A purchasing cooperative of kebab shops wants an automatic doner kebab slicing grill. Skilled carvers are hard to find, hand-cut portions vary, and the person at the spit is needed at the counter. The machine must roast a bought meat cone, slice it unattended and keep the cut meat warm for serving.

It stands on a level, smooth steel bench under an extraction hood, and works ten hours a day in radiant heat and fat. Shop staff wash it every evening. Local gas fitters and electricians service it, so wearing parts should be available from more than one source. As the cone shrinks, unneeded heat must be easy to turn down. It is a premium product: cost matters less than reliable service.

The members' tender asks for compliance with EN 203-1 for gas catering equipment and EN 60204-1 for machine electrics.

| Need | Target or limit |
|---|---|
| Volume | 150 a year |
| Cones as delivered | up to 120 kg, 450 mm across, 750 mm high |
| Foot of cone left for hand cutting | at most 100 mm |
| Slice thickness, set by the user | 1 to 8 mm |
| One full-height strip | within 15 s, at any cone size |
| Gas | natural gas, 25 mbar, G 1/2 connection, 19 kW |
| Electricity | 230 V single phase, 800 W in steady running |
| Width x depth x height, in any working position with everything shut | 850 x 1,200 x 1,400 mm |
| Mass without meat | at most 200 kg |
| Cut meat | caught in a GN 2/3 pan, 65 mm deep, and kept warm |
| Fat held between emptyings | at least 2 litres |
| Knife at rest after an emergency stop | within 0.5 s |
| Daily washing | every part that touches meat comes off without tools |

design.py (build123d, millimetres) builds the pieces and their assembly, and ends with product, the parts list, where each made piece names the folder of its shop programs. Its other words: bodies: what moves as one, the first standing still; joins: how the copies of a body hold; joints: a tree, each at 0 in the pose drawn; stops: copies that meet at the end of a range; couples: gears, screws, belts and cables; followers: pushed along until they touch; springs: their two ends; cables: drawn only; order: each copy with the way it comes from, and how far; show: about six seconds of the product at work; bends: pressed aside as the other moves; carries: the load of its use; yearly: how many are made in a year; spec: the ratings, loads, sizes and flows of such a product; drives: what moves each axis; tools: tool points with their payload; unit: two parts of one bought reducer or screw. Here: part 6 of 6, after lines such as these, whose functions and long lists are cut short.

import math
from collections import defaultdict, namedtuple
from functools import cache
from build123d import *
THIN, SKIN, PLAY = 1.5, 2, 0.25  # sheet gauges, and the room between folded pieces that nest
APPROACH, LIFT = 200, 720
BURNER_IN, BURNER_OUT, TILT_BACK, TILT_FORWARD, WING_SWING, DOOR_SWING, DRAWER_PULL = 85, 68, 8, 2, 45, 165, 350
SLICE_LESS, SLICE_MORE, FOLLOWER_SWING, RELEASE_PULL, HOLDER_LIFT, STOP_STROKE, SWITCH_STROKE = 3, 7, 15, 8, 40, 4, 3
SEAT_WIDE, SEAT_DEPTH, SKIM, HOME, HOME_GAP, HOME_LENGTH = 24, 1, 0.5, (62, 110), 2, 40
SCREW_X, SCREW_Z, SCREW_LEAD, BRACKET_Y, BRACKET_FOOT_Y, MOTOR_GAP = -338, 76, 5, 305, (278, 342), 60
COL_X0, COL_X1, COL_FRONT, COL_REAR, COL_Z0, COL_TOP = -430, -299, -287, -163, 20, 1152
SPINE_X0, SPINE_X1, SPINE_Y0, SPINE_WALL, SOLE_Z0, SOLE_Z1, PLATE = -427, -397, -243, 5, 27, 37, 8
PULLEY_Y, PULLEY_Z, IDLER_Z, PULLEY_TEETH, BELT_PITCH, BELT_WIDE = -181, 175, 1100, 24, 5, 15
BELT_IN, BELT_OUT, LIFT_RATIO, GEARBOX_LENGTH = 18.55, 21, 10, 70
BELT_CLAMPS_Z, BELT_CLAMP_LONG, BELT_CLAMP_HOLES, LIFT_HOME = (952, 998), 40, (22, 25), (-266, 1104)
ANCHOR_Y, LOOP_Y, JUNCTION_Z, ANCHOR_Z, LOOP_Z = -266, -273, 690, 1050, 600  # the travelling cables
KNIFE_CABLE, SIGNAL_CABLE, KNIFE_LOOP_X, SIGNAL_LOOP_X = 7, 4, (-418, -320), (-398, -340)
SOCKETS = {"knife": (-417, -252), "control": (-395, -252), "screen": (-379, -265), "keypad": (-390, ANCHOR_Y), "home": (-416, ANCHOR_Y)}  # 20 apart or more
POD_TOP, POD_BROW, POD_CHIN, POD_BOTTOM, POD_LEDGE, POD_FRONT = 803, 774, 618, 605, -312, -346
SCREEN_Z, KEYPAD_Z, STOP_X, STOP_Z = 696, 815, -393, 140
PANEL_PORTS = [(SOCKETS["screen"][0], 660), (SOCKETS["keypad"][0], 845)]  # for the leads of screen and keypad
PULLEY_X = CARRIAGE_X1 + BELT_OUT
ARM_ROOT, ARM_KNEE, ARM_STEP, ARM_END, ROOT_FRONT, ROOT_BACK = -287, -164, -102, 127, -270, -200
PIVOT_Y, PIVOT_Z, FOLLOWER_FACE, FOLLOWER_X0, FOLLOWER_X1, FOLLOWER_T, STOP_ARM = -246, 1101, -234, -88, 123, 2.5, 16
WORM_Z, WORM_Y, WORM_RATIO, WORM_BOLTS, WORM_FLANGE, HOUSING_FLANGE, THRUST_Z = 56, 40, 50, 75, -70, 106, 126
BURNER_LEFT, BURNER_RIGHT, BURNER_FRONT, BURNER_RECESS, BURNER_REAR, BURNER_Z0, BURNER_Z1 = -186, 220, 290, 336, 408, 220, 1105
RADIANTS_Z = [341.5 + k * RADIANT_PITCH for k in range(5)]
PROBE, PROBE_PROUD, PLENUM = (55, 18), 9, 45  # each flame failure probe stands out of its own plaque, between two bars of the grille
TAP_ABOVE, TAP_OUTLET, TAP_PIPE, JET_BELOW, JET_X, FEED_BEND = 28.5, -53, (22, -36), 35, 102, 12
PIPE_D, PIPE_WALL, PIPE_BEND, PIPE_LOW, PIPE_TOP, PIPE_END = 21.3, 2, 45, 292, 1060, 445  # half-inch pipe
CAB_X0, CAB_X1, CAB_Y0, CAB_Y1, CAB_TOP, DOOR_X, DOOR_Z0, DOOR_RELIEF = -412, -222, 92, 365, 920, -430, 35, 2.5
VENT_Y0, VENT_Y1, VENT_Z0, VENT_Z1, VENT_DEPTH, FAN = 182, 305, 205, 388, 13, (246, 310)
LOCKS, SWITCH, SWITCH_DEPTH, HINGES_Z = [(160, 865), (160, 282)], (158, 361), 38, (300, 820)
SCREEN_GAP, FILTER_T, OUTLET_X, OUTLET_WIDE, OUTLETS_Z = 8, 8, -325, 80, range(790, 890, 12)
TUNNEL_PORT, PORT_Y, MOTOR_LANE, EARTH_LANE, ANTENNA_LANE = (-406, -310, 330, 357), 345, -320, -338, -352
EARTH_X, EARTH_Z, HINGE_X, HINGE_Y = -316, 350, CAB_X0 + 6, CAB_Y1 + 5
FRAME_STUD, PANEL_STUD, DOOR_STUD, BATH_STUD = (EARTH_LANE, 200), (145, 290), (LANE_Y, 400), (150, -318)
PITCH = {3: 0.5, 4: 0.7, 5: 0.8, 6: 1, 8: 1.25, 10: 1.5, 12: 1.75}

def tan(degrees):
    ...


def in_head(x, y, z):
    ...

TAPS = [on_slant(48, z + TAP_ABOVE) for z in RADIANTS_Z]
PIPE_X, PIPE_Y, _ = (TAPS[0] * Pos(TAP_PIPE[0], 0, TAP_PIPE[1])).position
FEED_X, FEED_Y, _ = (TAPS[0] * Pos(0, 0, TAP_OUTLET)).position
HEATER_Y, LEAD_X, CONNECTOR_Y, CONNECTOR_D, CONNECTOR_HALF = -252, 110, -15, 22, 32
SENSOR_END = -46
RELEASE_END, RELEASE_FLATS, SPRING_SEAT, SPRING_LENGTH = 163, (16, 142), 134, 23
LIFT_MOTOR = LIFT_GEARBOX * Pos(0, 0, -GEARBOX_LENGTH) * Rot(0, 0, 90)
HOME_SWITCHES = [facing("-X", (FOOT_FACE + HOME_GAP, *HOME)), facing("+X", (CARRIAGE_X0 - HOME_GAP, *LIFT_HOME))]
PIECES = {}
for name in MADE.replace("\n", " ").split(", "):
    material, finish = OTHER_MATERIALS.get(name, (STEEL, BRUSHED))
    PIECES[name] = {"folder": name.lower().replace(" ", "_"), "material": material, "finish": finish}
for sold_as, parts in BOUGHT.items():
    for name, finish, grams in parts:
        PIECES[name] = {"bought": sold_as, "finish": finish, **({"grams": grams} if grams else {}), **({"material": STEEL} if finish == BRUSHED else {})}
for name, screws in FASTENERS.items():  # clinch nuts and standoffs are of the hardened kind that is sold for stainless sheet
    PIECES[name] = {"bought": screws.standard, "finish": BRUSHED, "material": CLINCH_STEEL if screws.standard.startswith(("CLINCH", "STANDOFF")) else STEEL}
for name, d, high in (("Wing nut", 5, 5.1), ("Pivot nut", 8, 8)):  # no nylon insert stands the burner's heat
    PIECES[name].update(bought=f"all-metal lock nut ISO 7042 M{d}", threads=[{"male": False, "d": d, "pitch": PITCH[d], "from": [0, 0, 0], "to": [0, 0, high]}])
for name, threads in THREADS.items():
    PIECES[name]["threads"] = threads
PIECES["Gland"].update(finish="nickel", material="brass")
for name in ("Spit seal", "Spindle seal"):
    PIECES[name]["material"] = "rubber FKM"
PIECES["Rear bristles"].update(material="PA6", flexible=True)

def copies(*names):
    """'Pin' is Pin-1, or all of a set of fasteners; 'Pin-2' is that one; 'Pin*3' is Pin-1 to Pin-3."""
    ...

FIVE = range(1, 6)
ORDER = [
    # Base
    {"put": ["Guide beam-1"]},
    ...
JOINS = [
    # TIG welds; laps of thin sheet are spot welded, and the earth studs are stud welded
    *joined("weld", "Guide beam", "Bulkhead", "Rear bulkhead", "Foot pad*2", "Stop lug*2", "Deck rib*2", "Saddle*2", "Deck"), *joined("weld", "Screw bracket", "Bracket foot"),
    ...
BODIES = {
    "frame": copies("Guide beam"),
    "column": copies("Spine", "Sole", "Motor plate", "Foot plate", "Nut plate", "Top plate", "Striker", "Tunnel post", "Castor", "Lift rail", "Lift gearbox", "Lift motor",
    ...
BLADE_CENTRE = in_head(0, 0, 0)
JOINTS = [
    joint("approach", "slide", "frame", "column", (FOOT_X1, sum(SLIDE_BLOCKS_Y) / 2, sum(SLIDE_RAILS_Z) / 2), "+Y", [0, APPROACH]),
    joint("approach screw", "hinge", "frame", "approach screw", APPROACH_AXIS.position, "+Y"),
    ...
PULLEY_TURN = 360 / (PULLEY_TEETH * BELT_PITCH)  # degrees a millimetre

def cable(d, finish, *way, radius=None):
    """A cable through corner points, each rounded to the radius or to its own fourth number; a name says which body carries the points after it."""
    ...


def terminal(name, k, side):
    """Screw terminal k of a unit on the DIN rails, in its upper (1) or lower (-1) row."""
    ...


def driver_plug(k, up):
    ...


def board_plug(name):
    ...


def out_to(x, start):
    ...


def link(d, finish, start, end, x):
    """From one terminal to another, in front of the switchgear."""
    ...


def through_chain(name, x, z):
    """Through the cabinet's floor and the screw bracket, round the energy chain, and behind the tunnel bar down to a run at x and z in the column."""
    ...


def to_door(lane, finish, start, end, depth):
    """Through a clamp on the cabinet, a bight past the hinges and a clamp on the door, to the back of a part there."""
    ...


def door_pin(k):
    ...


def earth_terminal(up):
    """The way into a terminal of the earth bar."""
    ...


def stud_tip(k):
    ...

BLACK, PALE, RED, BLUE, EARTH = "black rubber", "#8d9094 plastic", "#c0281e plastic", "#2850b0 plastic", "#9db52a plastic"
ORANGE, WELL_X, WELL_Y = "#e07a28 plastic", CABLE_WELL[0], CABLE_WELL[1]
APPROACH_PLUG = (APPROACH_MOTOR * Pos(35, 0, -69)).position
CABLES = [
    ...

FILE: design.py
    # To the approach motor and the column
    cable(7, ORANGE, *out_to(-362, driver_plug(1, -30)), (-350, 260, 290), (MOTOR_LANE, PORT_Y, 290), (MOTOR_LANE, PORT_Y, 190), (APPROACH_PLUG.X, PORT_Y, 140),
          (APPROACH_PLUG.X, PORT_Y, SCREW_Z), APPROACH_PLUG),
    cable(8, ORANGE, *out_to(-368, driver_plug(2, -30)), *through_chain("lift", PULLEY_X, PULLEY_Z - 35), (LIFT_MOTOR * Pos(-35, 0, -121)).position, radius=32),
    cable(KNIFE_CABLE, ORANGE, *out_to(-376, driver_plug(3, -30)), *through_chain("knife", -358, 124), (-358, -175, 124), (-366, SOCKETS["knife"][1] - 2, 95),
          (*SOCKETS["knife"], 95), (*SOCKETS["knife"], JUNCTION_Z)),
    cable(7, PALE, *out_to(-385, board_plug("column")), (-385, PORT_Y, 440), *through_chain("control", -349.5, 122), (-349.5, -190, 122), (-375, SOCKETS["control"][1], 122),
          (-375, SOCKETS["control"][1], 220), (*SOCKETS["control"], 320), (*SOCKETS["control"], JUNCTION_Z)),
    cable(5, RED, *out_to(-398, terminal("Safety relay", 1, 1)), (-398, 335, 780), (-394, PORT_Y, 400), *through_chain("stop", -342, 120), (-342, -190, 120),
          (-342, COL_FRONT + 21, STOP_Z), (STOP_X + 11, COL_FRONT + 21, STOP_Z), radius=25),
    cable(4, PALE, "column", (PANEL_PORTS[0][0], POD_FRONT + 32, PANEL_PORTS[0][1]), (*SOCKETS["screen"], PANEL_PORTS[0][1]), (*SOCKETS["screen"], JUNCTION_Z)),
    cable(4, PALE, "column", (PANEL_PORTS[1][0], COL_FRONT, PANEL_PORTS[1][1]), (*SOCKETS["keypad"], PANEL_PORTS[1][1]), (*SOCKETS["keypad"], JUNCTION_Z + 80)),
    cable(3, PALE, "column", (HOME_SWITCHES[1] * Pos(0, 0, -HOME_LENGTH)).position, (SPINE_X0 + 4, *LIFT_HOME), (SPINE_X0 + 4, LIFT_HOME[0], 900), (*SOCKETS["home"], 830),
          (*SOCKETS["home"], JUNCTION_Z + 80)),
    # The travelling loop, the arm and the head
    cable(KNIFE_CABLE, ORANGE, "column", (KNIFE_LOOP_X[0], LOOP_Y, JUNCTION_Z), *[(x, LOOP_Y, LOOP_Z - 20) for x in KNIFE_LOOP_X], "arm", (KNIFE_LOOP_X[1], LOOP_Y, ANCHOR_Z),
          (KNIFE_LOOP_X[1], LOOP_Y, 1108), (-338, -212, 1108), (-268, -212, 1108), (-160, -306, 1090), in_head(-36.5, -79, -53), "cutting unit", in_head(-36.5, -79, -8), radius=22),
    cable(SIGNAL_CABLE, PALE, "column", (SIGNAL_LOOP_X[0], LOOP_Y, JUNCTION_Z), *[(x, LOOP_Y, LOOP_Z) for x in SIGNAL_LOOP_X], "arm", (SIGNAL_LOOP_X[1], LOOP_Y, ANCHOR_Z),
          (SIGNAL_LOOP_X[1], LOOP_Y, 1098), (-336, -212, 1098), (-262, -212, 1098), (-190, PIVOT_Y, PIVOT_Z), (ARM_STEP + SENSOR_END, PIVOT_Y, PIVOT_Z), radius=22),
    # In the cabinet
    link(6, PALE, terminal("Terminal block", 0, 1), terminal("Breaker", 0, 1), -380),
    link(5, PALE, terminal("Terminal block", 1, 1), terminal("Drive supply", 10, 1), -408),
    link(5, PALE, terminal("Terminal block", 2, 1), terminal("Control supply", 0, 1), -368),
    link(5, RED, terminal("Drive supply", 8, 1), terminal("Contactor", 3, -1), -390),
    link(5, RED, terminal("Contactor", 3, 1), terminal("Second contactor", 3, -1), -358),
    *[link(5, RED, terminal("Second contactor", 3 - k, 1), driver_plug(k, 44), -402) for k in range(4)],
    link(4, BLUE, terminal("Control supply", 0, -1), board_plug("supply"), -350),
    link(3, BLUE, terminal("Control supply", 3, 1), terminal("Safety relay", 0, -1), -376),
    *[link(4, BLUE, terminal("Safety relay", 0, 1), terminal(name, 0, -1), -372) for name in ("Contactor", "Second contactor")],  # coil and mirror contact
    link(4, BLUE, terminal("Safety relay", 1, -1), board_plug("stop"), -394),
    *[link(4, PALE, board_plug(name), driver_plug(k, 26), -345) for k, name in enumerate(("spit", "approach", "lift", "knife"))],
    link(4, PALE, board_plug("remote"), terminal("Receiver", 1, -1), -330),
    cable(2, BLACK, *out_to(ANTENNA_LANE, terminal("Receiver", 0, -1)), (ANTENNA_LANE, PORT_Y, 600), (ANTENNA_LANE, PORT_Y, 200), (ANTENNA_LANE, 385, 150)),  # antenna
    link(3, BLUE, board_plug("brake"), driver_plug(2, -16), -354),
    # To the door
    *[to_door(k + 1, finish, door_pin(k), (FAN[0] + 44, FAN[1] + 20 + 4 * k), SKIN + FILTER_T + 25) for k, finish in enumerate((RED, BLUE))],
    *[to_door(k + 3, finish, door_pin(k + 2), (SWITCH[0], SWITCH[1] + 6 - 12 * k), SWITCH_DEPTH) for k, finish in enumerate((RED, BLUE))],
    to_door(6, PALE, terminal("Breaker", 0, -1), (SWITCH[0] - 4.5, SWITCH[1]), SWITCH_DEPTH),
    to_door(5, PALE, terminal("Terminal block", 1, -1), (SWITCH[0] + 4.5, SWITCH[1]), SWITCH_DEPTH),
    # Earth
    cable(3, EARTH, *out_to(-392, terminal("Terminal block", 4, 1)), (-392, 120, 760), (-385, CAB_Y0 + 8, EARTH_Z + 22), earth_terminal(22)[1]),
    cable(3, EARTH, *earth_terminal(-22)[::-1], (FRAME_STUD[0], 112, 245), (FRAME_STUD[0], PORT_Y, 245), (FRAME_STUD[0], PORT_Y, FRAME_STUD[1]), stud_tip(0)),
    cable(3, EARTH, *earth_terminal(0)[::-1], (EARTH_X - 26, *PANEL_STUD), stud_tip(1)),
    to_door(0, EARTH, terminal("Terminal block", 4, -1), DOOR_STUD, SKIN + 12),
    cable(3, EARTH, (25, HEATER_Y - 60, 50), (BATH_STUD[0] - 25, HEATER_Y - 60, 42), (*BATH_STUD, 42), stud_tip(3)),
    # Flame failure
    *[cable(2.5, "copper", "burner", (place * Pos(0, 0, -68)).position, (place * Pos(0, 0, -100)).position, (PROBE[0], BURNER_REAR - 8, z + PROBE[1]),
            (PROBE[0], BURNER_RECESS + SKIN + PLENUM + 5, z + PROBE[1]))
      for place, z in zip(TAPS, RADIANTS_Z)],
]


def strip(down_to, feed, slope):
    """One strip: the head feels for the meat, cuts down the cone's slope, comes back and rises while the spit indexes."""
    return [{"move": {"approach": feed, "follower": slope - FOLLOWER_SWING, "knife": 1440}, "seconds": 0.5},
            {"move": {"lift": down_to, "approach": round(feed - down_to * tan(slope)), "knife": 7200}, "seconds": 2.2, "steady": True},
            {"move": {"approach": 0, "follower": 0, "knife": 10080}, "seconds": 1.2, "steady": True},
            {"move": {"lift": 0, "spit": 20, "knife": 15480}, "seconds": 2.2, "steady": True}]


product = {
    "name": "Doner kebab slicing robot with gas grill",
    "yearly": 150,
    "pieces": PIECES,
    "bodies": BODIES,
    "joins": JOINS,
    "joints": JOINTS,
    "stops": [{"joint": name, "at": at, "between": copies(a, b)} for name, at, a, b in [
        ("approach", 0, "Striker", "Buffer-1"), ("approach", APPROACH, "Striker", "Buffer-2"), ("lift", 0, "Tongue", "Buffer-4"), ("lift", -LIFT, "Carriage", "Buffer-3"),
        ("thickness", -SLICE_LESS, "Yoke", "Thickness screw"), ("thickness", SLICE_MORE, "Yoke", "Quill block"),
        ("follower", -2 * FOLLOWER_SWING, "Follower", "Follower stop"), ("follower", 0, "Follower", "Follower stop"),
        ("release", 0, "Ball knob", "Release body"), ("release", RELEASE_PULL, "Release pin", "Release body"), ("holder", 0, "Holder knob", "Holder sleeve"),
        ("holder", HOLDER_LIFT, "Holder pin", "Holder sleeve"),
        ("sled clamp", 0, "Sled clamp", "Side rail"), ("sled clamp", 360, "Keeper nut", "Sled"), ("burner slide", -BURNER_IN, "Linear bush-2", "Shaft collar-2"),
        ("burner slide", BURNER_OUT, "Linear bush-2", "Shaft lug-4"),
        ("door", DOOR_SWING, "Door", "Cabinet floor"), ("drawer", 0, "Drawer front", "Stand right")]],
    "couples": [
        {"follows": "approach screw", "drive": "approach", "ratio": -360 / SCREW_LEAD, "between": copies("Ball screw", "Ball nut"), "unit": True},
        {"follows": "lift pulley", "drive": "lift", "ratio": PULLEY_TURN, "between": copies("Drive pulley", "Belt clamp"), "belt": "Lift belt-1"},
        {"follows": "idler", "drive": "lift pulley", "between": copies("Idler", "Drive pulley"), "belt": "Lift belt-1"},
        {"follows": "lift rotor", "drive": "lift pulley", "ratio": LIFT_RATIO, "between": copies("Sun shaft", "Planet carrier"), "unit": True},
        {"follows": "spit rotor", "drive": "spit", "ratio": WORM_RATIO, "between": copies("Worm", "Worm wheel"), "unit": True},
        {"follows": "thickness", "drive": "thickness knob", "ratio": -PITCH[6] / 360, "between": copies("Yoke nut", "Thickness screw")},
    ],
    "followers": [{"joint": "burner tilt", "between": copies("Tilt knob", "Tilt pad"), "toward": 1}],
    "bends": [copies("Rear bristles", "Tongue")],
    "springs": [{"copy": "Release spring-1", "from": ["release pin", [SPRING_SEAT, PIVOT_Y, PIVOT_Z]], "to": ["arm", [SPRING_SEAT + SPRING_LENGTH, PIVOT_Y, PIVOT_Z]]}],
    # In service the approach's driver is limited to 150 N. Both slides are homed at switch-on and after a stop, the approach first.
    # Below a lift of -700 the controller keeps the approach under 45, where the deflector clears the meat plate.
    "drives": [
        {"joint": "approach", "by": copies("Approach motor", "Approach rotor"), "rated": 600, "peak": 1200, "speed": 80, "brake": False},
        {"joint": "lift", "by": copies("Lift motor", "Lift rotor"), "rated": 300, "peak": 900, "speed": 250, "brake": True},
        {"joint": "knife", "by": copies("Knife motor", "Knife rotor"), "rated": 0.3, "peak": 0.9, "speed": 24000, "brake": False},
        {"joint": "spit", "by": copies("Spit motor", "Spit rotor"), "rated": 25, "peak": 40, "speed": 30, "brake": False},
    ],
    "tools": [{"on": "Blade-1", "at": list(BLADE_CENTRE), "payload_kg": 3}],  # 30 N on the meat
    "carries": [{"on": ["Meat plate-1"], "newtons": 1180}],  # a cone of 120 kg
    "cables": CABLES,
    "order": ORDER,
    "show": strip(-520, 20, 8),
    "spec": {"size": [720, 980, 1260], "grams": 180000, "volts": 230, "watts": 800, "mates": [["Gas inlet-1", "G1/2"]],
             "hot": {**dict.fromkeys(copies("Ceramic plaque*5"), 850), "Bath heater-1": 90},
             "flows": [{"of": "natural gas", "bar": 0.025, "in": [PIPE_X, PIPE_END + 25, PIPE_LOW], "out": [JET_X - 9, FEED_Y, z - JET_BELOW], "bore": 2,
                        "open": {f"tap {k}": 0}, "shut": {f"tap {k}": -90}}
                       for k, z in zip(FIVE, RADIANTS_Z)]},
}
